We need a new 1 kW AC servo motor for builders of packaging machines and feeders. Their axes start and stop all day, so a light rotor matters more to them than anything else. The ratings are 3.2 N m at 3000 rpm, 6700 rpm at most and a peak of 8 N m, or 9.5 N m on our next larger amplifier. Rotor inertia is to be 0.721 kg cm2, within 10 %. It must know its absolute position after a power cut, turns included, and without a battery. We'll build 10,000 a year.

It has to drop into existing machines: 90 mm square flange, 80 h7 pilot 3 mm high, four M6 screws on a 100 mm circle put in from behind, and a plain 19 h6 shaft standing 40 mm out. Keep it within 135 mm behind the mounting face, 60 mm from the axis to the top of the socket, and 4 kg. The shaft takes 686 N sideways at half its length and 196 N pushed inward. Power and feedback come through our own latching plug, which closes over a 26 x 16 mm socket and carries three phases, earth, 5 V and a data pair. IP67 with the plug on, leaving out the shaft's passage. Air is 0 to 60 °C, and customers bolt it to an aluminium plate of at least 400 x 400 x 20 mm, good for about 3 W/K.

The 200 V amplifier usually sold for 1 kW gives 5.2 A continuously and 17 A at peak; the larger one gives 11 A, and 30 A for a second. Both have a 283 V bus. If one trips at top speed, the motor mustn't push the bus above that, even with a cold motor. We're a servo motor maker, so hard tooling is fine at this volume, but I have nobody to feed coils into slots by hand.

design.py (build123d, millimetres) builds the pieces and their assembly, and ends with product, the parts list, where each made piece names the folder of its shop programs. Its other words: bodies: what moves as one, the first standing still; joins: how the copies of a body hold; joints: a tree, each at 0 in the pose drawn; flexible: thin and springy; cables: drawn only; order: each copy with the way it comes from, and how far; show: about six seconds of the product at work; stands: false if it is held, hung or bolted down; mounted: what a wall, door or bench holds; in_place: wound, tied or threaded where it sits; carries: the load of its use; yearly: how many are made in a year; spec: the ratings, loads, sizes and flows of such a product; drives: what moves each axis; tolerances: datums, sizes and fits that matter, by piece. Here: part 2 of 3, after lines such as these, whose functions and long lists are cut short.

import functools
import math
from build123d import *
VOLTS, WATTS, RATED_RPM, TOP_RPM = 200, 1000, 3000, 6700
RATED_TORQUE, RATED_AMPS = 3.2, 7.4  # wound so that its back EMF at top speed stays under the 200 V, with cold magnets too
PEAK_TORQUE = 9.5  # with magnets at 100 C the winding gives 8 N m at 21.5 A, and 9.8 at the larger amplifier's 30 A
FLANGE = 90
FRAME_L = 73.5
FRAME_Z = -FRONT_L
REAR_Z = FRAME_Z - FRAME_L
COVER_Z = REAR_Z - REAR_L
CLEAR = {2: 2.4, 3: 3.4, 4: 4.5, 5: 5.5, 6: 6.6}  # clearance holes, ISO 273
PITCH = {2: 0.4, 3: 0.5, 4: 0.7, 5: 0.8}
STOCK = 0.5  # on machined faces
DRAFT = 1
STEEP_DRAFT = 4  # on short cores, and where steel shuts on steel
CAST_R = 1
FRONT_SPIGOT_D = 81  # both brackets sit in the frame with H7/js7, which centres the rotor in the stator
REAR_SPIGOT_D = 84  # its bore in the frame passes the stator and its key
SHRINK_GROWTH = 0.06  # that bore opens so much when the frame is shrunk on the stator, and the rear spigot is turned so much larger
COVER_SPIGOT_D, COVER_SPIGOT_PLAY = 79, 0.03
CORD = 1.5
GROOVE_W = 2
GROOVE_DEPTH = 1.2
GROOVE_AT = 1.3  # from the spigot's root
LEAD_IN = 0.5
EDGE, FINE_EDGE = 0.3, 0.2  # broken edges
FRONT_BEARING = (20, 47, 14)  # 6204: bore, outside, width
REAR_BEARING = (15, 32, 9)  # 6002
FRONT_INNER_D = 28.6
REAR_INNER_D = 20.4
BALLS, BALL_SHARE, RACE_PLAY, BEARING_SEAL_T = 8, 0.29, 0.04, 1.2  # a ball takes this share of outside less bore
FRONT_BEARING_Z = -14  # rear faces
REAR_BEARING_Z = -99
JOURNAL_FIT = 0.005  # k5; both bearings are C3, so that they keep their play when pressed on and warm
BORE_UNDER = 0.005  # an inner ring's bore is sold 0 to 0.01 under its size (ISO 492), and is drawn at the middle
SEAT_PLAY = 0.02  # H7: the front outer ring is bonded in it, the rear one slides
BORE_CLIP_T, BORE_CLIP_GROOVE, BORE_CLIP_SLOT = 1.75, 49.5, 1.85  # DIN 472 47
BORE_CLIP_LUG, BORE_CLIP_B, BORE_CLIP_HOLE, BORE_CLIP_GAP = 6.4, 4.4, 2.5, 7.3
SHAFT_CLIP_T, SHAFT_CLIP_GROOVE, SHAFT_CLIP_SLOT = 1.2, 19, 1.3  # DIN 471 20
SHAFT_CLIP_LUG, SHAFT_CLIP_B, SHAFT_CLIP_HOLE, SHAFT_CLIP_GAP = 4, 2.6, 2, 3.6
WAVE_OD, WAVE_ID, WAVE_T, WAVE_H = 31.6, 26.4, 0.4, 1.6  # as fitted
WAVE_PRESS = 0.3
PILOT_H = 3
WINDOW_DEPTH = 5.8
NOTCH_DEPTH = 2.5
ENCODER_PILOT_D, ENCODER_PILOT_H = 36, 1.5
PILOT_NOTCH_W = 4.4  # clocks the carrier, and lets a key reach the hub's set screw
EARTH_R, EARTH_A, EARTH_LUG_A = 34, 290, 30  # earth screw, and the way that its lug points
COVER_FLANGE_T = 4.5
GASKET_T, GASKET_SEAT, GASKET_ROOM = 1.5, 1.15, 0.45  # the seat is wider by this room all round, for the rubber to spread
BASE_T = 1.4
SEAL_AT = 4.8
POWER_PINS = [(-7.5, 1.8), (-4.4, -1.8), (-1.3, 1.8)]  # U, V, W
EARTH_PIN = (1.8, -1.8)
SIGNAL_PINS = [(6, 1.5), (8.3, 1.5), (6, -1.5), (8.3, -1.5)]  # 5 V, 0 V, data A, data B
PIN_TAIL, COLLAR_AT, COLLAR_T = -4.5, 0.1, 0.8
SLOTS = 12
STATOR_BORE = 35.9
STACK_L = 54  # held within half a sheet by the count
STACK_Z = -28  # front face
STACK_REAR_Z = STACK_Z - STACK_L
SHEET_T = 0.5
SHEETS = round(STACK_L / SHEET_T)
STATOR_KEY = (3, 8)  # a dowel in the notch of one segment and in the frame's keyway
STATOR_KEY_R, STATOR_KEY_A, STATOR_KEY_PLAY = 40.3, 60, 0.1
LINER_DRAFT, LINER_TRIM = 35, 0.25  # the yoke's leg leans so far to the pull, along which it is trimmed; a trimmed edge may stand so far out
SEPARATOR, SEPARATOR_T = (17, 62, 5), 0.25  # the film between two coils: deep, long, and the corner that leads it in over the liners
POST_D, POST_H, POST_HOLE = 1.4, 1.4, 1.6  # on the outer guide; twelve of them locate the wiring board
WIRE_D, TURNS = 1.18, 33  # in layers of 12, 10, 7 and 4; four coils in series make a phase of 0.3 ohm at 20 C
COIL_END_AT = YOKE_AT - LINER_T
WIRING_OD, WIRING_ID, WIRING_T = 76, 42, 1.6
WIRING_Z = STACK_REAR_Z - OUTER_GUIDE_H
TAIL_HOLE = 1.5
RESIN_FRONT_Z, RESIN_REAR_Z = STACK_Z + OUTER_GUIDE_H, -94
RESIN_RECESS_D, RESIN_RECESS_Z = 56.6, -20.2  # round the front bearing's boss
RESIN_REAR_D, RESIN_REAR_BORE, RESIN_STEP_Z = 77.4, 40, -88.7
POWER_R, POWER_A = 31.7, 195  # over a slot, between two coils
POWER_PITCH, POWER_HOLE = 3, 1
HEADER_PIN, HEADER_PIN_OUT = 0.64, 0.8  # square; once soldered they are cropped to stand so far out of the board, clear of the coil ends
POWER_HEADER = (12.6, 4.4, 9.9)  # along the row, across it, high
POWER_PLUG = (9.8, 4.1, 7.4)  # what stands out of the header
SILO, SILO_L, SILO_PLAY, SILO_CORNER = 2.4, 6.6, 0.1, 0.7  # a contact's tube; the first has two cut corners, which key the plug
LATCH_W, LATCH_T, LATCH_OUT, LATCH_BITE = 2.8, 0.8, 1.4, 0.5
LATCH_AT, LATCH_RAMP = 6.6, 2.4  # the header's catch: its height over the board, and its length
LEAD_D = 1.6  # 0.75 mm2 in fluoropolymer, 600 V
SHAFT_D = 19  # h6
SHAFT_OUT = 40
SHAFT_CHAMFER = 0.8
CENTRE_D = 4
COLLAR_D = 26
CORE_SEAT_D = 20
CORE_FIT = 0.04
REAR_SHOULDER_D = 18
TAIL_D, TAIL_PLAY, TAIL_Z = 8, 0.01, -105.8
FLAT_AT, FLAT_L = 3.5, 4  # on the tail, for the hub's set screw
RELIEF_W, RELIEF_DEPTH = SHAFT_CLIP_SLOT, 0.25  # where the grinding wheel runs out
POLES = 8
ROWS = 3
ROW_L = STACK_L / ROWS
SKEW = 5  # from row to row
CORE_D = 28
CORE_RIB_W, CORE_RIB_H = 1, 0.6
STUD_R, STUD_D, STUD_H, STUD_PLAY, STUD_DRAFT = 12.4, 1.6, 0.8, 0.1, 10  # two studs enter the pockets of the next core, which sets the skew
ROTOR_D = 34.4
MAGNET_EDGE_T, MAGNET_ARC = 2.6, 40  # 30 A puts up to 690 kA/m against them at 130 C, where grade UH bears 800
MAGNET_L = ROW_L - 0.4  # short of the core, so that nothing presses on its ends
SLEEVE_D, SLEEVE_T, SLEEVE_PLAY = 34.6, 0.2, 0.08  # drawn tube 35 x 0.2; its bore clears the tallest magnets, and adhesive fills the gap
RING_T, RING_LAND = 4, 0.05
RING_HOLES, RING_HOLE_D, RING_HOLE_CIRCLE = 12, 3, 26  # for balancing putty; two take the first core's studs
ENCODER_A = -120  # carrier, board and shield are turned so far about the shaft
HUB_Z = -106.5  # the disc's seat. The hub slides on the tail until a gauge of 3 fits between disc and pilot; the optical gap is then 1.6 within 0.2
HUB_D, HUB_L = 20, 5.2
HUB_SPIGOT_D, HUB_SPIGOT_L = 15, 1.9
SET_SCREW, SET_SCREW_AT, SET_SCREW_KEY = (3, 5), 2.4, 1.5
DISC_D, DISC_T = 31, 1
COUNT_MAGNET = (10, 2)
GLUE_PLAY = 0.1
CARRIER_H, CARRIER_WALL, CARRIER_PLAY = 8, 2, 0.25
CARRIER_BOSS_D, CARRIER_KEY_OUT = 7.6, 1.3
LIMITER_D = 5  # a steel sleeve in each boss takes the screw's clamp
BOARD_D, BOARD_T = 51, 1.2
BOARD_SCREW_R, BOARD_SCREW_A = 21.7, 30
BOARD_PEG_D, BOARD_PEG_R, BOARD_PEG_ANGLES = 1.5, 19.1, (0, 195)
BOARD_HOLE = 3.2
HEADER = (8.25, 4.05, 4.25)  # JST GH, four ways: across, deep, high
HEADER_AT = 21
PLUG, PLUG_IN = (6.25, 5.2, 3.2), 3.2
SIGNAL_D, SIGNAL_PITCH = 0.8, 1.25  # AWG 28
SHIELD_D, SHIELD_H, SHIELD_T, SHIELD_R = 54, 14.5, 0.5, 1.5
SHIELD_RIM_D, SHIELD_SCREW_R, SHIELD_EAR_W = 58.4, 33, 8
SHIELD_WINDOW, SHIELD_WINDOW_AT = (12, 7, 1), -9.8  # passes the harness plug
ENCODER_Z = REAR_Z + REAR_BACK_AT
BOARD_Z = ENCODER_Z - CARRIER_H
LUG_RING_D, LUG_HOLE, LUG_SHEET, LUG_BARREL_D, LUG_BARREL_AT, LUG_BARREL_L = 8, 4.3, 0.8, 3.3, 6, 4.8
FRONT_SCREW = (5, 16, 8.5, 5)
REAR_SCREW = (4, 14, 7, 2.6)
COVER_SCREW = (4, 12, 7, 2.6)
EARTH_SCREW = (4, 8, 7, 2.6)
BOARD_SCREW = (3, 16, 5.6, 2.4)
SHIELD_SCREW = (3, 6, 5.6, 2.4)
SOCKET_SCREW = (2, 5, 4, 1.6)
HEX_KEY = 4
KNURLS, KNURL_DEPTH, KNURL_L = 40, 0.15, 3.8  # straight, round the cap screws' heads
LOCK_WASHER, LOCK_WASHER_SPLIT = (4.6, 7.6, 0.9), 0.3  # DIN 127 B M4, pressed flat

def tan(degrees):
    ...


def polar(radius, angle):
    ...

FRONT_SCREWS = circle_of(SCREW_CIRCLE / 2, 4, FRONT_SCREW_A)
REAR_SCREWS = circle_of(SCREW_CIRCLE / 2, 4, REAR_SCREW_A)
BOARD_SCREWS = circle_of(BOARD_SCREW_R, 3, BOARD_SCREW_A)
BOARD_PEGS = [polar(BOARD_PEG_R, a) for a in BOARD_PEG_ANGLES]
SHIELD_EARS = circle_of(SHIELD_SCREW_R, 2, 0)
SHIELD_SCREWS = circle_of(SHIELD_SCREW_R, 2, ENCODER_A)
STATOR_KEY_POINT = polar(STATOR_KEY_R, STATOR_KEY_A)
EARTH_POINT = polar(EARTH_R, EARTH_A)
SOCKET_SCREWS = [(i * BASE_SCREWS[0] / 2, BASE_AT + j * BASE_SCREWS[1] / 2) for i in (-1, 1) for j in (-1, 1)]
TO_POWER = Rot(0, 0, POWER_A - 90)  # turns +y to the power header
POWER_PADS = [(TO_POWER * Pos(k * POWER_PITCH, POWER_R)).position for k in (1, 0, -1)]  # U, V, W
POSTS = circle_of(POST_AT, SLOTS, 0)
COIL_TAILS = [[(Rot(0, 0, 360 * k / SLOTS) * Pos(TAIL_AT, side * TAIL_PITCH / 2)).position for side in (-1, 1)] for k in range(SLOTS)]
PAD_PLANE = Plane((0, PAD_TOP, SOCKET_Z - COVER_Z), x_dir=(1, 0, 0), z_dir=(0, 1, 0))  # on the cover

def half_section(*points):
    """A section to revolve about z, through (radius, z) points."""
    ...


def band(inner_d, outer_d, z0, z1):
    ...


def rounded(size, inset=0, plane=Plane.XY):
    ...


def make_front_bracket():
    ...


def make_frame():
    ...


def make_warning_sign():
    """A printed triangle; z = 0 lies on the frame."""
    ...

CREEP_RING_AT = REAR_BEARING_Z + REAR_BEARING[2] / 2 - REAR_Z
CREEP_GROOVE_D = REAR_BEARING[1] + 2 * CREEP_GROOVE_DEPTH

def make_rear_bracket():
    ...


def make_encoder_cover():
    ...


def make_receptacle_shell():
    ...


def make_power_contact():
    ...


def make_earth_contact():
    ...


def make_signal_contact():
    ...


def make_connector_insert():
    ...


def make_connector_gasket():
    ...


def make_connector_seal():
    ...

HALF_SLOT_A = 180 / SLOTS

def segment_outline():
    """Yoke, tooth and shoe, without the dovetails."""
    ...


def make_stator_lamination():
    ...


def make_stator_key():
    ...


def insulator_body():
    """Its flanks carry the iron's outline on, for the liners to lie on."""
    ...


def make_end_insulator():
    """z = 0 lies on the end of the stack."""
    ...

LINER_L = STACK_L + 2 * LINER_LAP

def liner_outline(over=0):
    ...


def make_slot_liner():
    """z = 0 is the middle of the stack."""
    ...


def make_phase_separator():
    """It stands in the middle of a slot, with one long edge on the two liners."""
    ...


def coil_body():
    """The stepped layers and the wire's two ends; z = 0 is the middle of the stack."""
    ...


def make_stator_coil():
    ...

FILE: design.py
@functools.cache
def make_wiring_board():
    with BuildPart() as board:
        with BuildSketch():
            Circle(WIRING_OD / 2)
            Circle(WIRING_ID / 2, mode=Mode.SUBTRACT)
            with Locations(*[tail for pair in COIL_TAILS for tail in pair]):
                Circle(TAIL_HOLE / 2, mode=Mode.SUBTRACT)
            with Locations(*POSTS):
                Circle(POST_HOLE / 2, mode=Mode.SUBTRACT)
            with Locations(*POWER_PADS):
                Circle(POWER_HOLE / 2, mode=Mode.SUBTRACT)
        extrude(amount=WIRING_T)
    return board.part


def silos(play, z):
    """The plug's three tubes, seen along them."""
    with BuildSketch(Plane.XY.offset(z)) as tubes:
        with GridLocations(POWER_PITCH, 0, 3, 1):
            Rectangle(SILO + play, SILO + play)
        chamfer(tubes.vertices().group_by(Axis.X)[0], SILO_CORNER)
    return tubes.sketch


def header_body():
    """The housing's block, and its three pins through the wiring board."""
    with BuildPart() as body:
        Box(*POWER_HEADER, align=(Align.CENTER, Align.CENTER, Align.MIN))
        with BuildSketch():
            with GridLocations(POWER_PITCH, 0, 3, 1):
                Rectangle(HEADER_PIN, HEADER_PIN)
        extrude(amount=-WIRING_T - HEADER_PIN_OUT)
    return body.part


def make_power_header():
    """z = 0 lies on the wiring board; its catch looks outward, along +y."""
    side = POWER_HEADER[1] / 2
    with BuildPart() as header:
        add(header_body())
        extrude(silos(SILO_PLAY, POWER_HEADER[2]), -SILO_L - EDGE, mode=Mode.SUBTRACT)
        with BuildSketch(Plane.YZ):
            Polygon((side, LATCH_AT), (side + LATCH_OUT, LATCH_AT), (side, LATCH_AT + LATCH_RAMP), align=None)
        extrude(amount=LATCH_W / 2, both=True)
    return header.part


def make_power_plug():
    """z = 0 lies on the header's mouth."""
    arm, hook, root = POWER_HEADER[1] / 2 + LATCH_OUT + SILO_PLAY, LATCH_AT - POWER_HEADER[2] - SILO_PLAY, POWER_PLUG[2] - 2 * LATCH_T
    barb, top = arm - SILO_PLAY - LATCH_BITE, POWER_PLUG[2]
    with BuildPart() as plug:
        Box(*POWER_PLUG, align=(Align.CENTER, Align.CENTER, Align.MIN))
        extrude(silos(0, 0), -SILO_L)
        with BuildSketch(Plane.YZ):  # latch
            Polygon((0, root), (arm, root), (arm, hook), (barb, hook), (arm, hook - 2 * LATCH_T), (arm + LATCH_T, hook - 2 * LATCH_T), (arm + LATCH_T, top), (0, top), align=None)
        extrude(amount=LATCH_W / 2, both=True)
        with BuildSketch(Plane.XY.offset(top)):
            with GridLocations(POWER_PITCH, 0, 3, 1):
                Circle(LEAD_D / 2)
        extrude(amount=-top / 2, mode=Mode.SUBTRACT)
    return plug.part


INSULATOR_PLACES = [Pos(0, 0, STACK_Z), Pos(0, 0, STACK_REAR_Z) * Rot(180, 0, 0)]
COIL_PLACE = Pos(0, 0, STACK_Z - STACK_L / 2)
LINER_PLACES = [COIL_PLACE, COIL_PLACE * Rot(180, 0, 0)]
SEPARATOR_AT = math.hypot(COIL_END_AT, COIL_END_AT * tan(HALF_SLOT_A)) - SEPARATOR_T / 2 * tan(HALF_SLOT_A) - SEPARATOR[0] / 2
SEPARATOR_PLACE = COIL_PLACE * Rot(0, 0, HALF_SLOT_A) * Pos(SEPARATOR_AT, SEPARATOR_T / 2) * Rot(90, 0, 0)
HEADER_PLACE = TO_POWER * Pos(0, POWER_R, WIRING_Z - WIRING_T) * Rot(0, 180, 0)
SEGMENTS = [Rot(0, 0, 360 * k / SLOTS) for k in range(SLOTS)]


def make_stator_potting():
    """Epoxy, poured round a mandrel under vacuum: it fills the slots and buries the coil ends, the wiring board and the header's foot. z = 0 is the mounting face."""
    bore, front, rear, recess = STATOR_BORE / 2, FRONT_SPIGOT_D / 2, RESIN_REAR_D / 2, RESIN_RECESS_D / 2
    with BuildPart() as separator:
        extrude(rounded(SEPARATOR, -2 * LINER_TRIM, Plane(SEPARATOR_PLACE)), SEPARATOR_T)
    with BuildPart() as liner:
        extrude(liner_outline(LINER_TRIM), LINER_L / 2 + LINER_TRIM, both=True)
    with BuildPart() as wound:
        extrude(Pos(0, 0, STACK_REAR_Z) * segment_outline(), STACK_L)
        for places, piece in ((INSULATOR_PLACES, insulator_body()), (LINER_PLACES, liner.part), ([COIL_PLACE], coil_body())):
            with Locations(*places):
                add(piece)
    with BuildPart() as resin:
        revolve(half_section((bore, RESIN_RECESS_Z), (recess, RESIN_RECESS_Z), (recess, RESIN_FRONT_Z), (front, RESIN_FRONT_Z), (front, STACK_Z), (rear, STACK_Z), (rear, RESIN_REAR_Z),
                             (RESIN_REAR_BORE / 2, RESIN_REAR_Z), (RESIN_REAR_BORE / 2, RESIN_STEP_Z), (bore, RESIN_STEP_Z)), Axis.Z)
        with Locations(*SEGMENTS):
            add(wound.part, mode=Mode.SUBTRACT)
            add(separator.part, mode=Mode.SUBTRACT)
        revolve(band(WIRING_ID, WIRING_OD, WIRING_Z - WIRING_T, WIRING_Z), Axis.Z, mode=Mode.SUBTRACT)
        add(HEADER_PLACE * header_body(), mode=Mode.SUBTRACT)
    return resin.solids().sort_by(SortBy.VOLUME)[-1]


# ================================================================ rotor
FRONT_RING_Z = STACK_Z + RING_T
REAR_RING_Z = STACK_REAR_Z - RING_T
SHAFT_STEPS = [  # diameter, front end, rear end, chamfer at the end that a piece goes on from
    (SHAFT_D, SHAFT_OUT, PILOT_H, SHAFT_CHAMFER),
    (FRONT_BEARING[0] + JOURNAL_FIT, PILOT_H, FRONT_BEARING_Z, EDGE),
    (COLLAR_D, FRONT_BEARING_Z, FRONT_RING_Z, EDGE),
    (CORE_SEAT_D + CORE_FIT, FRONT_RING_Z, REAR_RING_Z - 1, LEAD_IN),
    (REAR_SHOULDER_D, REAR_RING_Z - 1, REAR_BEARING_Z + REAR_BEARING[2], EDGE),
    (REAR_BEARING[0] + JOURNAL_FIT, REAR_BEARING_Z + REAR_BEARING[2], REAR_BEARING_Z - LEAD_IN, LEAD_IN),
    (TAIL_D - TAIL_PLAY, REAR_BEARING_Z - LEAD_IN, TAIL_Z, EDGE),
]
SHAFT_CLIP_Z = FRONT_BEARING_Z + FRONT_BEARING[2]
SHAFT_GROOVES = [  # root diameter, rear side
    (SHAFT_CLIP_GROOVE, SHAFT_CLIP_Z),
    (FRONT_BEARING[0] - 2 * RELIEF_DEPTH, FRONT_BEARING_Z),
    *[(round(diameter) - 2 * RELIEF_DEPTH, front - RELIEF_W) for diameter, front, _, _ in (SHAFT_STEPS[3], *SHAFT_STEPS[5:])],
]


def shaft_outline():
    """(radius, z) from the tip to the tail."""
    points = []
    for diameter, front, rear, edge in SHAFT_STEPS:
        r = diameter / 2
        points += [(r - edge, front), (r, front - edge)] if front >= FRONT_BEARING_Z else [(r, front)]
        points += [(r, rear + edge), (r - edge, rear)] if rear < FRONT_BEARING_Z else [(r, rear)]
    return points


def make_shaft():
    """z = 0 lies in the mounting face."""
    with BuildPart() as shaft:
        revolve(half_section((0, SHAFT_OUT - CENTRE_D / 2 / tan(30)), (CENTRE_D / 2, SHAFT_OUT), *shaft_outline(), (0, TAIL_Z)), Axis.Z)
        for root, z in SHAFT_GROOVES:
            revolve(band(root, COLLAR_D, z, z + RELIEF_W), Axis.Z, mode=Mode.SUBTRACT)
        with Locations((0, FLAT_AT, TAIL_Z)):
            Box(TAIL_D, TAIL_D, FLAT_L, align=(Align.CENTER, Align.MIN, Align.MIN), mode=Mode.SUBTRACT)
        revolve(half_section((0, TAIL_Z), (CENTRE_D / 2, TAIL_Z), (0, TAIL_Z + CENTRE_D / 2 / tan(30))), Axis.Z, mode=Mode.SUBTRACT)
    return shaft.part


def core_outline():
    with BuildSketch() as outline:
        Circle(CORE_D / 2)
        with PolarLocations(CORE_D / 2, POLES, 180 / POLES):  # ribs that space the magnets
            RectangleRounded(2 * CORE_RIB_H, CORE_RIB_W, EDGE)
    return outline.sketch


def core_compact(stock=0):
    """As it leaves the press, with so much stock in its bore. The lead-in ends in a land, as on the balance ring."""
    mouth = [(CORE_SEAT_D / 2 + RING_LAND + LEAD_IN, 0), (CORE_SEAT_D / 2 + RING_LAND, EDGE), ((CORE_SEAT_D - stock) / 2, EDGE)]
    with BuildPart() as core:
        extrude(core_outline(), ROW_L)
        revolve(half_section((0, 0), *mouth, *[(r, ROW_L - z) for r, z in mouth[::-1]], (0, ROW_L)), Axis.Z, mode=Mode.SUBTRACT)
        with BuildSketch(Plane.XY.offset(ROW_L)):
            with PolarLocations(STUD_R, 2):
                Circle(STUD_D / 2)
        extrude(amount=STUD_H, taper=STUD_DRAFT)
        with BuildSketch():
            with PolarLocations(STUD_R, 2, SKEW):
                Circle((STUD_D + STUD_PLAY) / 2)
        extrude(amount=STUD_H + EDGE, taper=STUD_DRAFT, mode=Mode.SUBTRACT)
    return core.part


def make_rotor_core():
    return core_compact()


def make_rotor_magnet():
    seat, edge, half = CORE_D / 2, CORE_D / 2 + MAGNET_EDGE_T, MAGNET_ARC / 2
    with BuildPart() as magnet:
        with BuildSketch():
            with BuildLine():
                ThreePointArc(polar(seat, -half), (seat, 0), polar(seat, half))
                Line(polar(seat, half), polar(edge, half))
                ThreePointArc(polar(edge, half), (ROTOR_D / 2, 0), polar(edge, -half))  # the crown smooths the torque
                Line(polar(edge, -half), polar(seat, -half))
            make_face()
        extrude(amount=MAGNET_L)
    return magnet.part


def make_rotor_sleeve():
    with BuildPart() as sleeve:
        revolve(band(SLEEVE_D, SLEEVE_D + 2 * SLEEVE_T, 0, STACK_L + 2 * RING_T), Axis.Z)
    return sleeve.part


def ring_section(stock=0):
    """Its rim is chamfered for the sleeve; the chamfer ends in a land, which spares the punch a feather edge."""
    bore, rim = (CORE_SEAT_D - stock) / 2, (SLEEVE_D - SLEEVE_PLAY) / 2
    edge = [(rim - RING_LAND - LEAD_IN, 0), (rim - RING_LAND, EDGE), (rim + stock / 2, EDGE)]
    return half_section((bore, 0), *edge, *[(r, RING_T - z) for r, z in edge[::-1]], (bore, RING_T))


def make_balance_ring():
    with BuildPart() as ring:
        revolve(ring_section(), Axis.Z)
        with PolarLocations(RING_HOLE_CIRCLE / 2, RING_HOLES):
            Hole(RING_HOLE_D / 2)
    return ring.part


# ================================================================ encoder
CUP_FLOOR_AT = COUNT_MAGNET[1] - HUB_SPIGOT_L


def make_encoder_hub():
    """z = 0 is the disc's seat."""
    bore, body, spigot, cup, end = TAIL_D / 2, HUB_D / 2, (HUB_SPIGOT_D - GLUE_PLAY) / 2, (COUNT_MAGNET[0] + GLUE_PLAY) / 2, -HUB_SPIGOT_L
    with BuildPart() as hub:
        revolve(half_section((bore, CUP_FLOOR_AT), (bore, HUB_L), (body, HUB_L), (body, 0), (spigot, 0), (spigot, end + EDGE), (spigot - EDGE, end), (cup, end), (cup, CUP_FLOOR_AT)), Axis.Z)
        with BuildSketch(Plane((0, 0, SET_SCREW_AT), z_dir=(0, 1, 0))):
            Circle(SET_SCREW[0] / 2)
        extrude(amount=HUB_D, mode=Mode.SUBTRACT)
    return hub.part


def ring(inner_d, outer_d, width, inner_edge=0, outer_edge=0):
    """A plain ring standing on z = 0, with broken edges."""
    with BuildPart() as piece:
        revolve(band(inner_d, outer_d, 0, width), Axis.Z)
        for which, edge in ((0, inner_edge), (-1, outer_edge)):
            if edge:
                chamfer(piece.edges().filter_by(GeomType.CIRCLE).group_by(SortBy.RADIUS)[which], edge)
    return piece.part


def make_code_disc():
    return ring(HUB_SPIGOT_D, DISC_D, DISC_T, inner_edge=FINE_EDGE)


def make_counting_magnet():
    diameter, height = COUNT_MAGNET
    with BuildPart() as magnet:
        Cylinder(diameter / 2, height, align=(Align.CENTER, Align.CENTER, Align.MIN))
        chamfer(magnet.edges().filter_by(GeomType.CIRCLE), FINE_EDGE)
    return magnet.part


def make_board_sleeve():
    return ring(BOARD_HOLE, LIMITER_D, CARRIER_H, outer_edge=FINE_EDGE)


def make_encoder_carrier():
    """z = 0 lies on the rear bracket; the board lies on its far end."""
    bore = (ENCODER_PILOT_D + CARRIER_PLAY) / 2
    with BuildPart() as carrier:
        with BuildSketch():
            Circle(bore + CARRIER_WALL + EDGE)
            with Locations(*BOARD_SCREWS):
                Circle(CARRIER_BOSS_D / 2)
            fillet([v for v in vertices() if min(math.dist((v.X, v.Y), screw) for screw in BOARD_SCREWS) < CARRIER_BOSS_D and math.hypot(v.X, v.Y) < BOARD_SCREW_R], CAST_R)
        extrude(amount=-CARRIER_H, taper=DRAFT)
        revolve(half_section((0, 0), (bore + EDGE, 0), (bore, -EDGE), (bore - CARRIER_H * tan(DRAFT / 2), -CARRIER_H), (0, -CARRIER_H)), Axis.Z, mode=Mode.SUBTRACT)
        with BuildSketch():  # a rib in the pilot's notch clocks it
            with PolarLocations(bore, 1, 90 - ENCODER_A):
                Rectangle(2 * CARRIER_KEY_OUT, PILOT_NOTCH_W - CARRIER_PLAY)
        extrude(amount=-CARRIER_H, taper=-DRAFT / 2)
        with Locations(*BOARD_SCREWS):
            Hole(LIMITER_D / 2)
        with BuildSketch(Plane.XY.offset(-CARRIER_H)):  # two pegs, not opposite, clock the board
            with Locations(*BOARD_PEGS):
                Circle((BOARD_PEG_D - CARRIER_PLAY) / 2)
        extrude(amount=-BOARD_T, taper=STEEP_DRAFT)
    return carrier.part


def make_encoder_board():
    """Its top carries the processor and the header; the two optical heads on its underside face the disc."""
    with BuildPart() as board:
        with BuildSketch():
            Circle(BOARD_D / 2)
            with Locations(*BOARD_SCREWS):
                Circle(BOARD_HOLE / 2, mode=Mode.SUBTRACT)
            with Locations(*[(-x, y) for x, y in BOARD_PEGS]):
                Circle(BOARD_PEG_D / 2, mode=Mode.SUBTRACT)
        extrude(amount=BOARD_T)
    return board.part


def shield_section(inset, rim):
    """The drawn cup's outer (inset 0) or inner skin, filled, from its flange at z = 0 to the rear."""
    wall, flange = SHIELD_D / 2 + SHIELD_T - inset, inset - SHIELD_T
    with BuildSketch(Plane.XZ) as section:
        Polygon((0, 1), (rim, 1), (rim, flange), (wall, flange), (wall, inset - SHIELD_H), (0, inset - SHIELD_H), align=None)
        corners = [v for v in section.vertices() if abs(v.X - wall) < EDGE]
        fillet(min(corners, key=lambda v: v.Y), SHIELD_R + SHIELD_T - inset)
        fillet([v for v in section.vertices() if abs(v.X - wall) + abs(v.Y - flange) < EDGE], SHIELD_R + inset)
    return section.sketch


def make_magnetic_shield():
    with BuildPart() as shield:
        revolve(shield_section(0, FLANGE / 2), Axis.Z)
        revolve(shield_section(SHIELD_T, FLANGE), Axis.Z, mode=Mode.SUBTRACT)
        with BuildSketch():  # the rim is trimmed to two ears
            Circle(SHIELD_RIM_D / 2)
            SlotCenterToCenter(2 * SHIELD_SCREW_R, SHIELD_EAR_W)
            with Locations(*SHIELD_EARS):
                Circle(CLEAR[3] / 2, mode=Mode.SUBTRACT)
        extrude(amount=-SHIELD_H, mode=Mode.INTERSECT)
        extrude(rounded(SHIELD_WINDOW, 0, Plane((0, 0, SHIELD_WINDOW_AT), x_dir=(1, 0, 0), z_dir=(0, 1, 0))), FLANGE, mode=Mode.SUBTRACT)  # for the harness
    return shield.part


def make_harness_header():
    """On the board's top, its mouth toward +y."""
    with BuildPart() as header:
        Box(*HEADER, align=(Align.CENTER, Align.CENTER, Align.MIN))
        with Locations((0, HEADER[1] / 2, HEADER[2] / 2)):
            Box(PLUG[0], PLUG_IN, PLUG[2], align=(Align.CENTER, Align.MAX, Align.CENTER), mode=Mode.SUBTRACT)
    return header.part


def make_harness_plug():
    with BuildPart() as plug:
        Box(*PLUG, align=(Align.CENTER, Align.MIN, Align.CENTER))
        with BuildSketch(Plane.XZ.offset(-PLUG[1])):
            with GridLocations(SIGNAL_PITCH, 0, 4, 1):
                Circle(SIGNAL_D / 2)
        extrude(amount=PLUG_IN, mode=Mode.SUBTRACT)
    return plug.part


def make_earth_lug():
    with BuildPart() as lug:
        with BuildSketch():
            Circle(LUG_RING_D / 2)
            Rectangle(LUG_BARREL_AT + EDGE, LUG_BARREL_D - STOCK, align=(Align.MIN, Align.CENTER))
            Circle(LUG_HOLE / 2, mode=Mode.SUBTRACT)
        extrude(amount=LUG_SHEET)
        with BuildSketch(Plane.YZ.offset(LUG_BARREL_AT)):
            with Locations((0, LUG_BARREL_D / 2)):
                Circle(LUG_BARREL_D / 2)
                Circle(LEAD_D / 2, mode=Mode.SUBTRACT)
        extrude(amount=LUG_BARREL_L)
    return lug.part


# ================================================================ standard parts
def make_inner_ring(bearing, shoulder_d):
    bore, outside, width = bearing
    with BuildPart() as inner:
        add(ring(bore - BORE_UNDER, shoulder_d, width, inner_edge=EDGE))
        with Locations((0, 0, width / 2)):
            with PolarLocations((bore + outside) / 4, BALLS):
                Sphere(BALL_SHARE * (outside - bore) / 2)
    return inner.part


def make_outer_ring(bearing, shoulder_d):
    """With its raceway, and a seal on each side."""
    bore, outside, width = bearing
    with BuildPart() as outer:
        add(ring(shoulder_d + EDGE, outside, width, outer_edge=EDGE))
        revolve(band(0, bore + outside - shoulder_d, BEARING_SEAL_T, width - BEARING_SEAL_T), Axis.Z, mode=Mode.SUBTRACT)
        with Locations((0, 0, width / 2)):
            Torus((bore + outside) / 4, BALL_SHARE * (outside - bore) / 2 + RACE_PLAY, mode=Mode.SUBTRACT)
    return outer.part


def make_o_ring(spigot_d):
    with BuildPart() as seal:
        Torus(spigot_d / 2 - GROOVE_DEPTH + CORD / 2, CORD / 2)
    return seal.part


def make_bearing_o_ring():
    with BuildPart() as seal:
        Torus((CREEP_GROOVE_D - CORD) / 2, CORD / 2)
    return seal.part

def make_bore_circlip():
    outer = BORE_CLIP_GROOVE / 2
    reach, across = outer - BORE_CLIP_LUG + BORE_CLIP_HOLE, BORE_CLIP_GAP / 2 + BORE_CLIP_HOLE  # a plier hole from the middle of the ring, and of the gap
    turn = math.asin(across / reach)
    with BuildPart() as clip:
        with BuildSketch() as flat:
            Circle(outer + BORE_CLIP_B)
            with Locations((0, -0.2 * BORE_CLIP_B)):
                Circle(outer - 0.8 * BORE_CLIP_B, mode=Mode.SUBTRACT)  # the ring thins toward its lugs
            with Locations(Rot(0, 0, math.degrees(turn)) * Pos(-BORE_CLIP_GAP / 4, -outer)):
                Rectangle(2 * BORE_CLIP_HOLE + BORE_CLIP_GAP / 2, 2 * BORE_CLIP_LUG)
            mirror(about=Plane.YZ)
            Circle(outer, mode=Mode.INTERSECT)
            Rectangle(BORE_CLIP_GAP, 2 * outer, align=(Align.CENTER, Align.MAX), mode=Mode.SUBTRACT)
            fillet(flat.vertices(), 0.2 * BORE_CLIP_B)
            with Locations(*[(side * across, -reach * math.cos(turn)) for side in (-1, 1)]):
                Circle(BORE_CLIP_HOLE / 2, mode=Mode.SUBTRACT)
        extrude(amount=BORE_CLIP_T)
    return clip.part


def make_shaft_circlip():
    inner, across = SHAFT_CLIP_GROOVE / 2, (SHAFT_CLIP_GAP + SHAFT_CLIP_LUG) / 2
    with BuildPart() as clip:
        with BuildSketch() as flat:
            with Locations((0, 0.2 * SHAFT_CLIP_B)):
                Circle(inner + 0.8 * SHAFT_CLIP_B)
            with Locations((-across, -0.6 * inner), (across, -0.6 * inner)):
                Rectangle(SHAFT_CLIP_LUG, inner + SHAFT_CLIP_LUG, align=(Align.CENTER, Align.MAX))
            Circle(inner + SHAFT_CLIP_LUG, mode=Mode.INTERSECT)
            Circle(inner, mode=Mode.SUBTRACT)
            Rectangle(SHAFT_CLIP_GAP, inner + 2 * SHAFT_CLIP_LUG, align=(Align.CENTER, Align.MAX), mode=Mode.SUBTRACT)
            fillet(flat.vertices(), 0.15 * SHAFT_CLIP_B)
            down = math.sqrt((inner + SHAFT_CLIP_LUG - SHAFT_CLIP_HOLE) ** 2 - across**2)
            with Locations((-across, -down), (across, -down)):
                Circle(SHAFT_CLIP_HOLE / 2, mode=Mode.SUBTRACT)
        extrude(amount=SHAFT_CLIP_T)
    return clip.part


def make_wave_washer():
    wave = (WAVE_H + WAVE_PRESS - WAVE_T) / 2
    rims = [Edge.make_spline([(*polar(d / 2, a), wave + wave * math.cos(math.radians(3 * a))) for a in range(0, 360, 10)], periodic=True) for d in (WAVE_ID, WAVE_OD)]
    with BuildPart() as washer:
        extrude(Face.make_surface_from_curves(*rims), WAVE_T, dir=(0, 0, 1))
    return washer.part


def make_lock_washer():
    with BuildPart() as washer:
        add(ring(*LOCK_WASHER))
        with Locations(Pos(LOCK_WASHER[1] / 2, 0, LOCK_WASHER[2] / 2) * Rot(30, 0, 0)):
            Box(LOCK_WASHER[0], LOCK_WASHER_SPLIT, LOCK_WASHER[0], mode=Mode.SUBTRACT)
    return washer.part


def shank(thread, length):
    point = 0.12 * thread
    return half_section((0, 0), (thread / 2, 0), (thread / 2, point - length), (thread / 2 - point, -length), (0, -length))


def make_cap_screw(thread, length, head_d, head_h):
    with BuildPart() as screw:
        revolve(band(0, head_d, 0, head_h), Axis.Z)
        fillet(screw.edges().sort_by(Axis.Z)[-1], thread / 10)
        revolve(shank(thread, length), Axis.Z)
        with BuildSketch(Plane.XY.offset(head_h)):
            RegularPolygon(HEX_KEY / 2, 6, major_radius=False)
        extrude(amount=-head_h / 2, mode=Mode.SUBTRACT)
        with BuildSketch(Plane.XY.offset((head_h - KNURL_L) / 2)):
            with PolarLocations(head_d / 2, KNURLS):
                RegularPolygon(KNURL_DEPTH, 4)
        extrude(amount=KNURL_L, mode=Mode.SUBTRACT)
    return screw.part


def make_set_screw(thread, length):
    with BuildPart() as screw:
        revolve(shank(thread, length), Axis.Z)
        with BuildSketch():
            RegularPolygon(SET_SCREW_KEY / 2, 6, major_radius=False)
        extrude(amount=-0.4 * length, mode=Mode.SUBTRACT)
    return screw.part


def make_pan_screw(thread, length, head_d, head_h):
    with BuildPart() as screw:
        revolve(band(0, head_d, 0, head_h), Axis.Z)
        fillet(screw.edges().sort_by(Axis.Z)[-1], 0.6 * head_h)
        revolve(shank(thread, length), Axis.Z)
        for turn in (0, 90):  # cross recess
            with BuildSketch(Plane.XZ.rotated((0, 0, turn))):
                Polygon((-thread / 2, head_h), (-thread / 6, head_h / 4), (thread / 6, head_h / 4), (thread / 2, head_h), align=None)
            extrude(amount=thread / 10, both=True, mode=Mode.SUBTRACT)
    return screw.part


# ================================================================ the motor: shaft along +x, receptacle on top
MOTOR = Plane((0, 0, FLANGE / 2), x_dir=(0, 1, 0), z_dir=(1, 0, 0)).location
ON_PAD = MOTOR * Pos(0, 0, COVER_Z) * PAD_PLANE.location


def at(z, point=(0, 0)):
    return MOTOR * Pos(*point, z)


def from_rear(z, point=(0, 0)):
    return at(z, point) * Rot(0, 180, 0)


ON_ENCODER = at(ENCODER_Z) * Rot(0, 0, ENCODER_A)
ON_BOARD = ON_ENCODER * Pos(0, 0, -CARRIER_H) * Rot(0, 180, 0)
AT_POWER_PLUG = MOTOR * HEADER_PLACE * Pos(0, 0, POWER_HEADER[2])
AT_PLUG = ON_BOARD * Pos(0, HEADER_AT + HEADER[1] / 2 - PLUG_IN, BOARD_T + HEADER[2] / 2)
AT_LUG = from_rear(ENCODER_Z, EARTH_POINT) * Rot(0, 0, 180 - EARTH_LUG_A)
GROOVE_MIDDLE = GROOVE_AT + GROOVE_W / 2
ROW_PLACES = [at(STACK_Z - (row + 1) * ROW_L) * Rot(0, 0, row * SKEW) for row in range(ROWS)]

if __name__ == "__main__":
    lamination, insulator, liner, coil = make_stator_lamination(), make_end_insulator(), make_slot_liner(), make_stator_coil()
    separator, core, magnet, balance_ring = make_phase_separator(), make_rotor_core(), make_rotor_magnet(), make_balance_ring()
    power_contact, signal_contact, board_sleeve = make_power_contact(), make_signal_contact(), make_board_sleeve()
    front_screw = make_cap_screw(*FRONT_SCREW)
    rear_screw, cover_screw, board_screw, shield_screw, socket_screw = (make_pan_screw(*size) for size in (REAR_SCREW, COVER_SCREW, BOARD_SCREW, SHIELD_SCREW, SOCKET_SCREW))
    assembly = Compound(children=[
        at(FRAME_Z) * make_frame(),  # Frame-1
        at(0) * make_front_bracket(),  # Front bracket-1
        at(REAR_Z) * make_rear_bracket(),  # Rear bracket-1
        at(COVER_Z) * make_encoder_cover(),  # Encoder cover-1
        *[at(-WINDOW_DEPTH, p) * front_screw for p in FRONT_SCREWS],  # Front screw
        *[from_rear(COVER_Z + NOTCH_DEPTH, p) * rear_screw for p in REAR_SCREWS],  # Rear screw
        *[from_rear(COVER_Z - COVER_FLANGE_T, p) * cover_screw for p in FRONT_SCREWS],  # Cover screw
        at(FRAME_Z - GROOVE_MIDDLE) * make_o_ring(FRONT_SPIGOT_D),  # Front O-ring-1
        at(REAR_Z + GROOVE_MIDDLE) * make_o_ring(REAR_SPIGOT_D + SHRINK_GROWTH),  # Rear O-ring-1
        at(COVER_Z - GROOVE_MIDDLE) * make_o_ring(COVER_SPIGOT_D),  # Cover O-ring-1
        at(REAR_Z + CREEP_RING_AT) * make_bearing_o_ring(),  # Bearing O-ring-1
        *[at(STACK_REAR_Z + k * SHEET_T) * turn * lamination for turn in SEGMENTS for k in range(SHEETS)],  # Stator lamination
        at(STACK_REAR_Z, STATOR_KEY_POINT) * make_stator_key(),  # Stator key-1
        *[MOTOR * turn * place * insulator for turn in SEGMENTS for place in INSULATOR_PLACES],  # End insulator
        *[MOTOR * turn * place * liner for turn in SEGMENTS for place in LINER_PLACES],  # Slot liner
        *[MOTOR * turn * COIL_PLACE * coil for turn in SEGMENTS],  # Stator coil
        *[MOTOR * turn * SEPARATOR_PLACE * separator for turn in SEGMENTS],  # Phase separator
        at(WIRING_Z - WIRING_T) * make_wiring_board(),  # Wiring board-1
        MOTOR * HEADER_PLACE * make_power_header(),  # Power header-1
        AT_POWER_PLUG * make_power_plug(),  # Power plug-1
        at(0) * make_stator_potting(),  # Stator potting-1
        at(0) * make_shaft(),  # Shaft-1
        *[place * core for place in ROW_PLACES],  # Rotor core
        *[place * Pos(0, 0, (ROW_L - MAGNET_L) / 2) * Rot(0, 0, 360 * k / POLES) * magnet for place in ROW_PLACES for k in range(POLES)],  # Rotor magnet
        *[at(z) * balance_ring for z in (STACK_Z, REAR_RING_Z)],  # Balance ring
        at(REAR_RING_Z) * make_rotor_sleeve(),  # Rotor sleeve-1
        at(FRONT_BEARING_Z) * make_inner_ring(FRONT_BEARING, FRONT_INNER_D),  # Front bearing inner ring-1
        at(FRONT_BEARING_Z) * make_outer_ring(FRONT_BEARING, FRONT_INNER_D),  # Front bearing outer ring-1
        at(REAR_BEARING_Z) * make_inner_ring(REAR_BEARING, REAR_INNER_D),  # Rear bearing inner ring-1
        at(REAR_BEARING_Z) * make_outer_ring(REAR_BEARING, REAR_INNER_D),  # Rear bearing outer ring-1
        at(FRONT_BEARING_Z - BORE_CLIP_T) * make_bore_circlip(),  # Bore circlip-1
        at(SHAFT_CLIP_Z) * make_shaft_circlip(),  # Shaft circlip-1
        at(REAR_BEARING_Z - WAVE_H) * make_wave_washer(),  # Wave washer-1
        at(HUB_Z) * make_encoder_hub(),  # Encoder hub-1
        from_rear(HUB_Z) * make_code_disc(),  # Encoder code disc-1
        from_rear(HUB_Z + CUP_FLOOR_AT) * make_counting_magnet(),  # Counting magnet-1
        at(HUB_Z + SET_SCREW_AT, (0, FLAT_AT + SET_SCREW[1])) * Rot(-90, 0, 0) * make_set_screw(*SET_SCREW),  # Hub screw-1
        ON_ENCODER * make_encoder_carrier(),  # Encoder carrier-1
        *[at(BOARD_Z, p) * board_sleeve for p in BOARD_SCREWS],  # Board sleeve
        ON_BOARD * make_encoder_board(),  # Encoder board-1
        *[from_rear(BOARD_Z - BOARD_T, p) * board_screw for p in BOARD_SCREWS],  # Board screw
        ON_BOARD * Pos(0, HEADER_AT, BOARD_T) * make_harness_header(),  # Harness header-1
        AT_PLUG * make_harness_plug(),  # Harness plug-1
        ON_ENCODER * make_magnetic_shield(),  # Magnetic shield-1
        *[from_rear(ENCODER_Z - SHIELD_T, p) * shield_screw for p in SHIELD_SCREWS],  # Shield screw
        AT_LUG * make_earth_lug(),  # Earth lug-1
        from_rear(ENCODER_Z - LUG_SHEET, EARTH_POINT) * make_lock_washer(),  # Earth washer-1
        from_rear(ENCODER_Z - LUG_SHEET - LOCK_WASHER[2], EARTH_POINT) * make_pan_screw(*EARTH_SCREW),  # Earth screw-1
        ON_PAD * Pos(0, 0, -GASKET_SEAT) * make_connector_gasket(),  # Connector gasket-1
        ON_PAD * make_connector_insert(),  # Connector insert-1
        *[ON_PAD * Pos(p) * power_contact for p in POWER_PINS],  # Power contact
        ON_PAD * Pos(EARTH_PIN) * make_earth_contact(),  # Earth contact-1
        *[ON_PAD * Pos(p) * signal_contact for p in SIGNAL_PINS],  # Signal contact
        ON_PAD * make_receptacle_shell(),  # Receptacle shell-1
        ON_PAD * Pos(0, 0, SEAL_AT) * make_connector_seal(),  # Connector seal-1
        *[ON_PAD * Pos(*p, BASE_T) * socket_screw for p in SOCKET_SCREWS],  # Receptacle screw
        MOTOR * Plane((0, FLANGE / 2, FRAME_Z - FRAME_L / 2), x_dir=(-1, 0, 0), z_dir=(0, 1, 0)).location * make_warning_sign(),  # Warning sign-1
    ])

# ================================================================ leads
FORWARD, BACK, UP = [1, 0, 0], [-1, 0, 0], [0, 0, 1]
# The leads are soldered and sleeved to the loose receptacle, and end in two keyed plugs and the earth lug. Each runs in one arc round
# the shield, with no loop and clear of the cover's joint; the arcs let the cover stand 35 off while they are plugged in.
# A lane is (radius, z, angle), where a lead passes through it
PHASE_LANES = [  # U, V, W
    [(33.5, -115.9, 178), (34, -114, 145), (34.2, -109.5, 114)],
    [(31.6, -115.9, 184), (31.9, -112.5, 150), (32.9, -105.6, 110)],
    [(29.9, -115.6, 189), (30.1, -114.4, 145), (31.6, -109.5, 106)]]
EARTH_LANES = [(33.5, -104.6, 335), (33, -106.6, 30), (32.6, -106.6, 62), (32.8, -105.7, 73)]
SIGNAL_LANES = {  # by the plug's ways: the contact, its colour, and the lanes
    0: (2, "blue", [(31, -113.3, 341), (32.5, -112, 20), (35, -107.6, 62), (35.4, -106, 73)]),
    1: (0, "red", [(32.2, -113.3, 339), (33.6, -113, 20), (35, -110, 62), (35.4, -108.9, 73)]),
    2: (1, "black", [(33.4, -113.3, 337), (35.4, -113, 20), (36.8, -110, 60), (37, -108.9, 70)]),
    3: (3, "yellow", [(34.6, -113.3, 335), (36.6, -112, 20), (36.8, -107.6, 60), (37, -106, 70)])}


def via(place, way):
    return ["housing", list(place.position), list(way)]


def heading(angle):
    return [0, *polar(1, angle)]


def along(radius, z, angle, sense):
    """Running round the shield, anticlockwise (1) or clockwise (-1) as seen from the shaft."""
    return via(at(z, polar(radius, angle)), heading(angle + sense * 90))


def lead(diameter, colour, pin, *through):
    return {"d": diameter, "finish": f"{colour} plastic", "through": [*through, via(ON_PAD * Pos(*pin, PIN_TAIL), UP)]}


def phase_lead(way, colour):
    """From the power plug, clockwise."""
    start = AT_POWER_PLUG * Pos((way - 1) * POWER_PITCH, 0, POWER_PLUG[2])
    return lead(LEAD_D, colour, POWER_PINS[way], via(start, BACK), *[along(*lane, -1) for lane in PHASE_LANES[way]])


def earth_lead():
    """The longest, so that it is fixed first."""
    start = AT_LUG * Pos(LUG_BARREL_AT + LUG_BARREL_L, 0, LUG_BARREL_D / 2)
    return lead(LEAD_D, "green", EARTH_PIN, via(start, heading(EARTH_LUG_A)), *[along(*lane, 1) for lane in EARTH_LANES])


def signal_lead(way):
    """From the plug on the encoder board through the shield's window."""
    start, out = AT_PLUG * Pos((1.5 - way) * SIGNAL_PITCH, PLUG[1]), heading(90 + ENCODER_A)
    pin, colour, lanes = SIGNAL_LANES[way]
    return lead(SIGNAL_D, colour, SIGNAL_PINS[pin], via(start, out), via(start * Pos(0, 3 * SIGNAL_D), out), *[along(*lane, 1) for lane in lanes])


# ================================================================ copies, and how they go together
def copies(name, count, first=1):
    return [f"{name}-{k}" for k in range(first, first + count)]


def put(names, way=None, travel=None):
    return {"put": names if isinstance(names, list) else [names], **({"from": way, "travel": travel} if way else {})}


STACKS = [copies("Stator lamination", SHEETS, 1 + k * SHEETS) for k in range(SLOTS)]  # each from the rear to the front
INSULATORS = [copies("End insulator", 2, 1 + 2 * k) for k in range(SLOTS)]
LINERS = [copies("Slot liner", 2, 1 + 2 * k) for k in range(SLOTS)]
COILS = copies("Stator coil", SLOTS)
SEPARATORS = copies("Phase separator", SLOTS)
CORES = copies("Rotor core", ROWS)
MAGNETS = [copies("Rotor magnet", POLES, 1 + row * POLES) for row in range(ROWS)]
CONTACTS = copies("Power contact", len(POWER_PINS)) + ["Earth contact-1"] + copies("Signal contact", len(SIGNAL_PINS))
SLEEVES = copies("Board sleeve", len(BOARD_SCREWS))
FRONT_BEARING_RINGS = ["Front bearing inner ring-1", "Front bearing outer ring-1"]
REAR_BEARING_RINGS = ["Rear bearing inner ring-1", "Rear bearing outer ring-1"]


def segment_steps(k):
    """The sheets are stacked in the die, one a stroke, and leave it as a finished stack."""
    side = 360 * k / SLOTS + 90
    return {"group": f"segment {k + 1}", "steps": [
        put(STACKS[k][0]), *[put(sheet, FORWARD, 1) for sheet in STACKS[k][1:]],
        put(INSULATORS[k][0], FORWARD, 5), put(INSULATORS[k][1], BACK, 5),
        put(LINERS[k][0], heading(side), 10), put(LINERS[k][1], heading(side + 180), 10),
        {"put": [COILS[k]], "in_place": "wound"}]}


def segment_joins(k):
    return [*[[a, b, "glue"] for a, b in zip(STACKS[k], STACKS[k][1:])],  # the dimples hold the stack until its bonding varnish is baked
            *[[piece, "Stator potting-1", "glue"] for piece in (STACKS[k][-1], *INSULATORS[k], COILS[k], SEPARATORS[k])],
            [COILS[k], "Wiring board-1", "solder"]]


def screw(size, name, lock=", thread lock", **more):
    thread, length = size[:2]
    return {"bought": name.format(f"M{thread}x{length}") + lock, "finish": "zinc steel", **more}


def jis_screw(size, grams, material="steel", **more):
    thread, length = size[:2]
    return screw(size, "pan head screw JIS B1111 {}, cross recess", material=material, grams=grams, **more,
                 threads=[{"male": True, "d": thread, "pitch": PITCH[thread], "from": [0, 0, 0], "to": [0, 0, -length]}])


def bearing(number, size, grams):
    return {"bought": "sealed deep groove ball bearing {}-2RZ C3, {} x {} x {}".format(number, *size), "material": "bearing steel 100Cr6", "finish": "bright steel", "grams": grams}


def o_ring(spigot_d):
    """The stock size next under the groove's floor."""
    return {"bought": f"ORING {math.floor(spigot_d - 2 * GROOVE_DEPTH)}x{CORD}", "material": "rubber FKM", "finish": "black rubber"}


H7_SEAT = [-SEAT_PLAY, 0.025 - SEAT_PLAY]  # from 30 to 50 across
M7_SEAT = [-0.035, 0]  # from 80 to 120 across
K5_FRONT = [0.002 - JOURNAL_FIT, 0.011 - JOURNAL_FIT]  # from 18 to 30 across
K5_REAR = [0.001 - JOURNAL_FIT, 0.009 - JOURNAL_FIT]  # from 10 to 18 across
SPIGOT_LANDS = (GROOVE_AT / 2, GROOVE_AT + GROOVE_W + EDGE)  # on each side of the groove
CLOSE = 0.04  # plus or minus, on the lengths that set the circlips' room and the preload

product = {
    "name": "Ultra-low-inertia AC servo motor, 1 kW, 90 mm flange",
    "yearly": 10000,
    "pieces": {
        "Frame": {"folder": "frame", "material": "aluminium 6063-T6", "finish": "#121016 paint", "inside": "aluminium"},
        "Front bracket": {"folder": "front_bracket", "material": "aluminium A380", "finish": "aluminium"},
        "Rear bracket": {"folder": "rear_bracket", "material": "aluminium A380", "finish": "#19191b paint"},
        "Encoder cover": {"folder": "encoder_cover", "material": "aluminium A380", "finish": "#2a2a2c paint"},
        "Front screw": screw(FRONT_SCREW, "ISO4762 {}"),
        "Rear screw": jis_screw(REAR_SCREW, 1.8),
        "Cover screw": jis_screw(COVER_SCREW, 1.6),
        "Front O-ring": o_ring(FRONT_SPIGOT_D),
        "Rear O-ring": o_ring(REAR_SPIGOT_D),
        "Cover O-ring": o_ring(COVER_SPIGOT_D),
        "Bearing O-ring": {"bought": f"ORING {math.ceil(CREEP_GROOVE_D - 2 * CORD)}x{CORD}", "material": "rubber FKM", "finish": "black rubber"},
        "Stator lamination": {"folder": "stator_lamination", "material": "electrical steel M400-50A", "finish": "grey steel"},
        "Stator key": {"bought": "ISO2338 {}x{}".format(*STATOR_KEY), "finish": "bright steel"},
        "End insulator": {"folder": "end_insulator", "material": "PPS-GF40", "finish": "#e9e2cd plastic"},
        "Slot liner": {"folder": "slot_liner", "material": "PPSU", "finish": "#d9b36a plastic"},
        "Phase separator": {"folder": "phase_separator", "material": "PPSU", "finish": "#d9b36a plastic"},
        "Stator coil": {"bought": f"enamelled copper winding wire {WIRE_D} mm, class 155, {TURNS} turns", "material": "copper", "finish": "copper", "grams": 47},
        "Wiring board": {"folder": "wiring_board", "material": "FR4", "finish": "green plastic"},
        "Power header": {"bought": "upright board header, Micro-Fit+, 3.0 pitch, 3 ways, 13 A, 600 V, 125 C", "material": "LCP", "finish": "black plastic", "grams": 0.9},
        "Power plug": {"bought": "latching plug housing with crimp contacts, Micro-Fit+, 3.0 pitch, 3 ways, 13 A, 600 V, 125 C", "material": "PA6", "finish": "black plastic", "grams": 0.8},
        "Stator potting": {"bought": "heat-conducting epoxy potting resin, class 155", "material": "epoxy resin", "finish": "#4a4540 plastic", "grams": 125},
        "Shaft": {"folder": "shaft", "material": "steel C45", "finish": "bright steel"},
        "Rotor core": {"folder": "rotor_core", "material": "sintered steel", "finish": "grey steel"},
        "Rotor magnet": {"bought": "neodymium arc magnet N45UH, 17.6 x 11.4 x 3.2, 180 C", "material": "neodymium magnet", "finish": "nickel", "grams": 4.3},
        "Balance ring": {"folder": "balance_ring", "material": "sintered stainless steel", "finish": "stainless steel"},
        "Rotor sleeve": {"folder": "rotor_sleeve", "material": "stainless steel 304", "finish": "stainless steel"},
        "Front bearing inner ring": bearing("6204", FRONT_BEARING, 46),
        "Front bearing outer ring": bearing("6204", FRONT_BEARING, 60),
        "Rear bearing inner ring": bearing("6002", REAR_BEARING, 13),
        "Rear bearing outer ring": bearing("6002", REAR_BEARING, 17),
        "Bore circlip": {"bought": "bore circlip DIN 472 47 x 1.75, groove 49.5 x 1.85", "material": "spring steel", "finish": "blackened spring steel", "grams": 6.5},
        "Shaft circlip": {"bought": "shaft circlip DIN 471 20 x 1.2, groove 19 x 1.3", "material": "spring steel", "finish": "blackened spring steel", "grams": 1.3},
        "Wave washer": {"bought": "wave spring washer for a bearing of 32, 31.6 x 26.4 x 0.4, 3.0 free, 50 N", "material": "spring steel", "finish": "bright steel", "grams": 0.7, "flexible": True},
        "Encoder hub": {"folder": "encoder_hub", "material": "aluminium 6061-T6", "finish": "aluminium"},
        "Encoder code disc": {"bought": "reflective glass code disc 31 x 15 x 1, absolute track on 26", "material": "glass", "finish": "chrome", "grams": 1.4},
        "Counting magnet": {"bought": "disc magnet 10 x 2, magnetised across, neodymium SH, 150 C", "material": "neodymium magnet", "finish": "nickel", "grams": 1.2},
        "Hub screw": screw(SET_SCREW, "ISO4026 {}", finish="stainless steel"),
        "Encoder carrier": {"folder": "encoder_carrier", "material": "PBT-GF30", "finish": "black plastic"},
        "Board sleeve": {"bought": "knurled steel compression limiter for M3, 5 x 3.2 x 8", "material": "steel", "finish": "zinc steel", "grams": 0.7},
        "Encoder board": {"folder": "encoder_board", "material": "FR4", "finish": "green plastic"},
        "Board screw": screw(BOARD_SCREW, "ISO7045 {}"),
        "Harness header": {"bought": "header JST SM04B-GHS-TB, 4 ways, 1 A", "material": "polyamide PA9T", "finish": "#efe6d0 plastic", "grams": 0.2},
        "Harness plug": {"bought": "plug housing JST GHR-04V-S with crimp contacts, 1 A", "material": "PBT", "finish": "white plastic", "grams": 0.1},
        "Magnetic shield": {"folder": "magnetic_shield", "material": "steel DC01", "finish": "zinc steel"},
        "Shield screw": screw(SHIELD_SCREW, "ISO7045 {}", finish="stainless steel"),
        "Earth lug": {"bought": "bare crimp ring terminal 1.25 mm2, M4", "material": "copper, tinned", "finish": "tin", "grams": 0.6},
        "Earth washer": {"bought": "spring lock washer M4, DIN 127 B, 4.1 x 7.6 x 0.9", "material": "zinc steel", "finish": "zinc steel", "grams": 0.19},
        "Earth screw": jis_screw(EARTH_SCREW, 1.3, lock=""),  # its thread stays bare, to conduct
        "Connector gasket": {"folder": "connector_gasket", "material": "rubber FKM", "finish": "black rubber"},
        "Connector insert": {"folder": "connector_insert", "material": "PBT-GF30 V0", "finish": "black plastic"},
        "Power contact": {"folder": "power_contact", "material": "brass C260", "finish": "silver"},
        "Earth contact": {"folder": "earth_contact", "material": "brass C260", "finish": "silver"},
        "Signal contact": {"folder": "signal_contact", "material": "brass C260", "finish": "gold"},
        "Receptacle shell": {"folder": "receptacle_shell", "material": "zinc", "finish": "nickel"},
        "Connector seal": {"bought": "O-ring 22 x 1.5, FKM", "material": "rubber FKM", "finish": "black rubber", "grams": 0.24},
        "Receptacle screw": screw(SOCKET_SCREW, "ISO7045 {}", finish="blackened steel"),
        "Warning sign": {"bought": "self-adhesive hot-surface sign ISO 7010-W017, 30 a side, aluminium foil 0.2, 150 C", "material": "aluminium", "finish": "#f4c20d paint", "grams": 0.2},
    },
    "bodies": {
        "housing": ["Frame-1"],
        "rotor": ["Shaft-1", *CORES, *[m for row in MAGNETS for m in row], *copies("Balance ring", 2), "Rotor sleeve-1", FRONT_BEARING_RINGS[0], REAR_BEARING_RINGS[0],
                  "Shaft circlip-1", "Encoder hub-1", "Encoder code disc-1", "Counting magnet-1", "Hub screw-1"],
    },
    "joins": [
        *[join for k in range(SLOTS) for join in segment_joins(k)],
        [STACKS[0][-1], "Frame-1", "press"],
        ["Stator potting-1", "Frame-1", "glue"],
        ["Warning sign-1", "Frame-1", "glue"],
        ["Stator key-1", STACKS[STATOR_KEY_A * SLOTS // 360][SHEETS // 20], "glue"],
        ["Power header-1", "Wiring board-1", "solder"],
        ["Power plug-1", "Power header-1", "snap"],
        *[[sleeve, "Encoder carrier-1", "press"] for sleeve in SLEEVES],
        *[[piece, "Shaft-1", "press"] for piece in (*CORES, *copies("Balance ring", 2), FRONT_BEARING_RINGS[0], REAR_BEARING_RINGS[0])],
        *[[m, core, "glue"] for core, row in zip(CORES, MAGNETS) for m in row],
        *[["Rotor sleeve-1", piece, "glue"] for piece in copies("Balance ring", 2)],
        [FRONT_BEARING_RINGS[1], "Front bracket-1", "glue"],  # retaining compound takes up the circlip's end play
        ["Bore circlip-1", "Front bracket-1", "snap"],
        ["Shaft circlip-1", "Shaft-1", "snap"],
        ["Encoder code disc-1", "Encoder hub-1", "glue"],
        ["Counting magnet-1", "Encoder hub-1", "glue"],
        ["Harness header-1", "Encoder board-1", "solder"],
        ["Harness plug-1", "Harness header-1", "press"],
        *[["Connector insert-1", pin, "overmould"] for pin in CONTACTS],
    ],
    "joints": [{"name": "shaft", "type": "hinge", "on": "housing", "moves": "rotor", "at": [0, 0, FLANGE / 2], "axis": FORWARD}],
    "drives": [{"joint": "shaft", "by": ["Stator potting-1", "Rotor sleeve-1"], "rated": RATED_TORQUE, "peak": PEAK_TORQUE, "speed": TOP_RPM * 6, "brake": False}],
    # Rails, both from the amplifier through the receptacle:
    #   three phases, 200 V class, 7.4 A rated and 30 A peak for a second (a lead warms by 10 K; the amplifier holds the mean to the rated current):
    #     power contacts U, V, W, leads of 0.75 mm2, power plug, wiring board, twelve coils in star;
    #   5 V, 0.15 A: two signal contacts, harness, encoder board, which answers on the RS-485 pair and also reports its temperature.
    # The earth contact has a screw of its own in the rear bracket. There is no brake; safe torque off is in the amplifier.
    "cables": [*[phase_lead(way, colour) for way, colour in enumerate(("red", "white", "black"))], earth_lead(), *[signal_lead(way) for way in SIGNAL_LANES]],
    "order": [
        *[segment_steps(k) for k in range(SLOTS)],
        {"group": "wiring", "steps": [put("Wiring board-1"), put("Power header-1", BACK, 5)]},  # soldered, and its pins cropped
        {"group": "stator", "steps": [  # each segment slides into its neighbour's dovetail, round a mandrel; the closed ring is given its separators and its board
            put("@segment 1"), *[put(f"@segment {k + 1}", FORWARD, 80) for k in range(1, SLOTS)], put(SEPARATORS, BACK, 70), put("Stator key-1", BACK, 20), put("@wiring", BACK, 10)]},
        {"group": "rotor", "steps": [
            put("Shaft-1"), put("Balance ring-1", BACK, 85), *[put(core, BACK, 80) for core in CORES], put("Balance ring-2", BACK, 25),
            *[put(MAGNETS[row][k], heading(row * SKEW + 360 * k / POLES), 5) for row in range(ROWS) for k in range(POLES)],
            put("Rotor sleeve-1", BACK, 85), put(REAR_BEARING_RINGS, BACK, 20)]},
        {"group": "front end", "steps": [  # the rotor is pressed into the inner ring, which a sleeve backs through the bracket's hole
            put("Front bracket-1"), put("Front O-ring-1", BACK, 10), put(FRONT_BEARING_RINGS, BACK, 25), put("Bore circlip-1", BACK, 10),
            put("@rotor", BACK, 65), put("Shaft circlip-1", FORWARD, 45)]},
        {"group": "rear end", "steps": [
            put("Rear bracket-1"), put("Rear O-ring-1", FORWARD, 10), put("Cover O-ring-1", BACK, 10), put("Wave washer-1", FORWARD, 20), put("Bearing O-ring-1", FORWARD, 15)]},
        {"group": "hub", "steps": [  # on an arbor, the disc's track is centred within 0.005 under a microscope before its glue sets; the magnet's pole goes to the disc's zero
            put("Encoder hub-1"), put("Encoder code disc-1", BACK, 5), put("Counting magnet-1", BACK, 5)]},
        {"group": "carrier", "steps": [put("Encoder carrier-1"), put(SLEEVES, BACK, 10)]},
        {"group": "board", "steps": [put("Encoder board-1"), put("Harness header-1", BACK, 5)]},
        {"group": "insert", "steps": [put(CONTACTS), put("Connector insert-1", UP, 10)]},
        {"group": "receptacle", "steps": [put("Receptacle shell-1"), put("Connector seal-1", UP, 8), put("@insert", [0, 0, -1], 12)]},
        {"group": "cover", "steps": [put("Encoder cover-1"), put("Connector gasket-1", UP, 5), put("@receptacle", UP, 8), put(copies("Receptacle screw", 4), UP, 15)]},
        put("Frame-1"),
        put("@stator", BACK, 70),  # into the frame at 200 C, with the key in its keyway
        {"put": ["Stator potting-1"], "in_place": "poured"},
        put("@rear end", BACK, 20),
        put(copies("Rear screw", 4), BACK, 20),
        put("@front end", FORWARD, 95),
        put(copies("Front screw", 4), FORWARD, 25),
        put("@hub", BACK, 10),  # down onto the gap gauge
        put("Hub screw-1", UP, 12),
        put("@carrier", BACK, 12),
        put("@board", BACK, 5),
        put(copies("Board screw", 3), BACK, 20),  # then the encoder is calibrated against a master, and its zero to the magnets is stored
        put("Magnetic shield-1", BACK, 18),
        put(copies("Shield screw", 2), BACK, 25),
        put("Earth lug-1", BACK, 18),  # lug and plugs hang on the finished cover, which is held beside the motor
        put("Earth washer-1", BACK, 18),
        put("Earth screw-1", BACK, 25),
        put("Power plug-1", BACK, 15),
        put("Harness plug-1", heading(90 + ENCODER_A), 10),
        put("@cover", BACK, 25),
        put(copies("Cover screw", 4), BACK, 32),
        put("Warning sign-1", UP, 10),
    ],
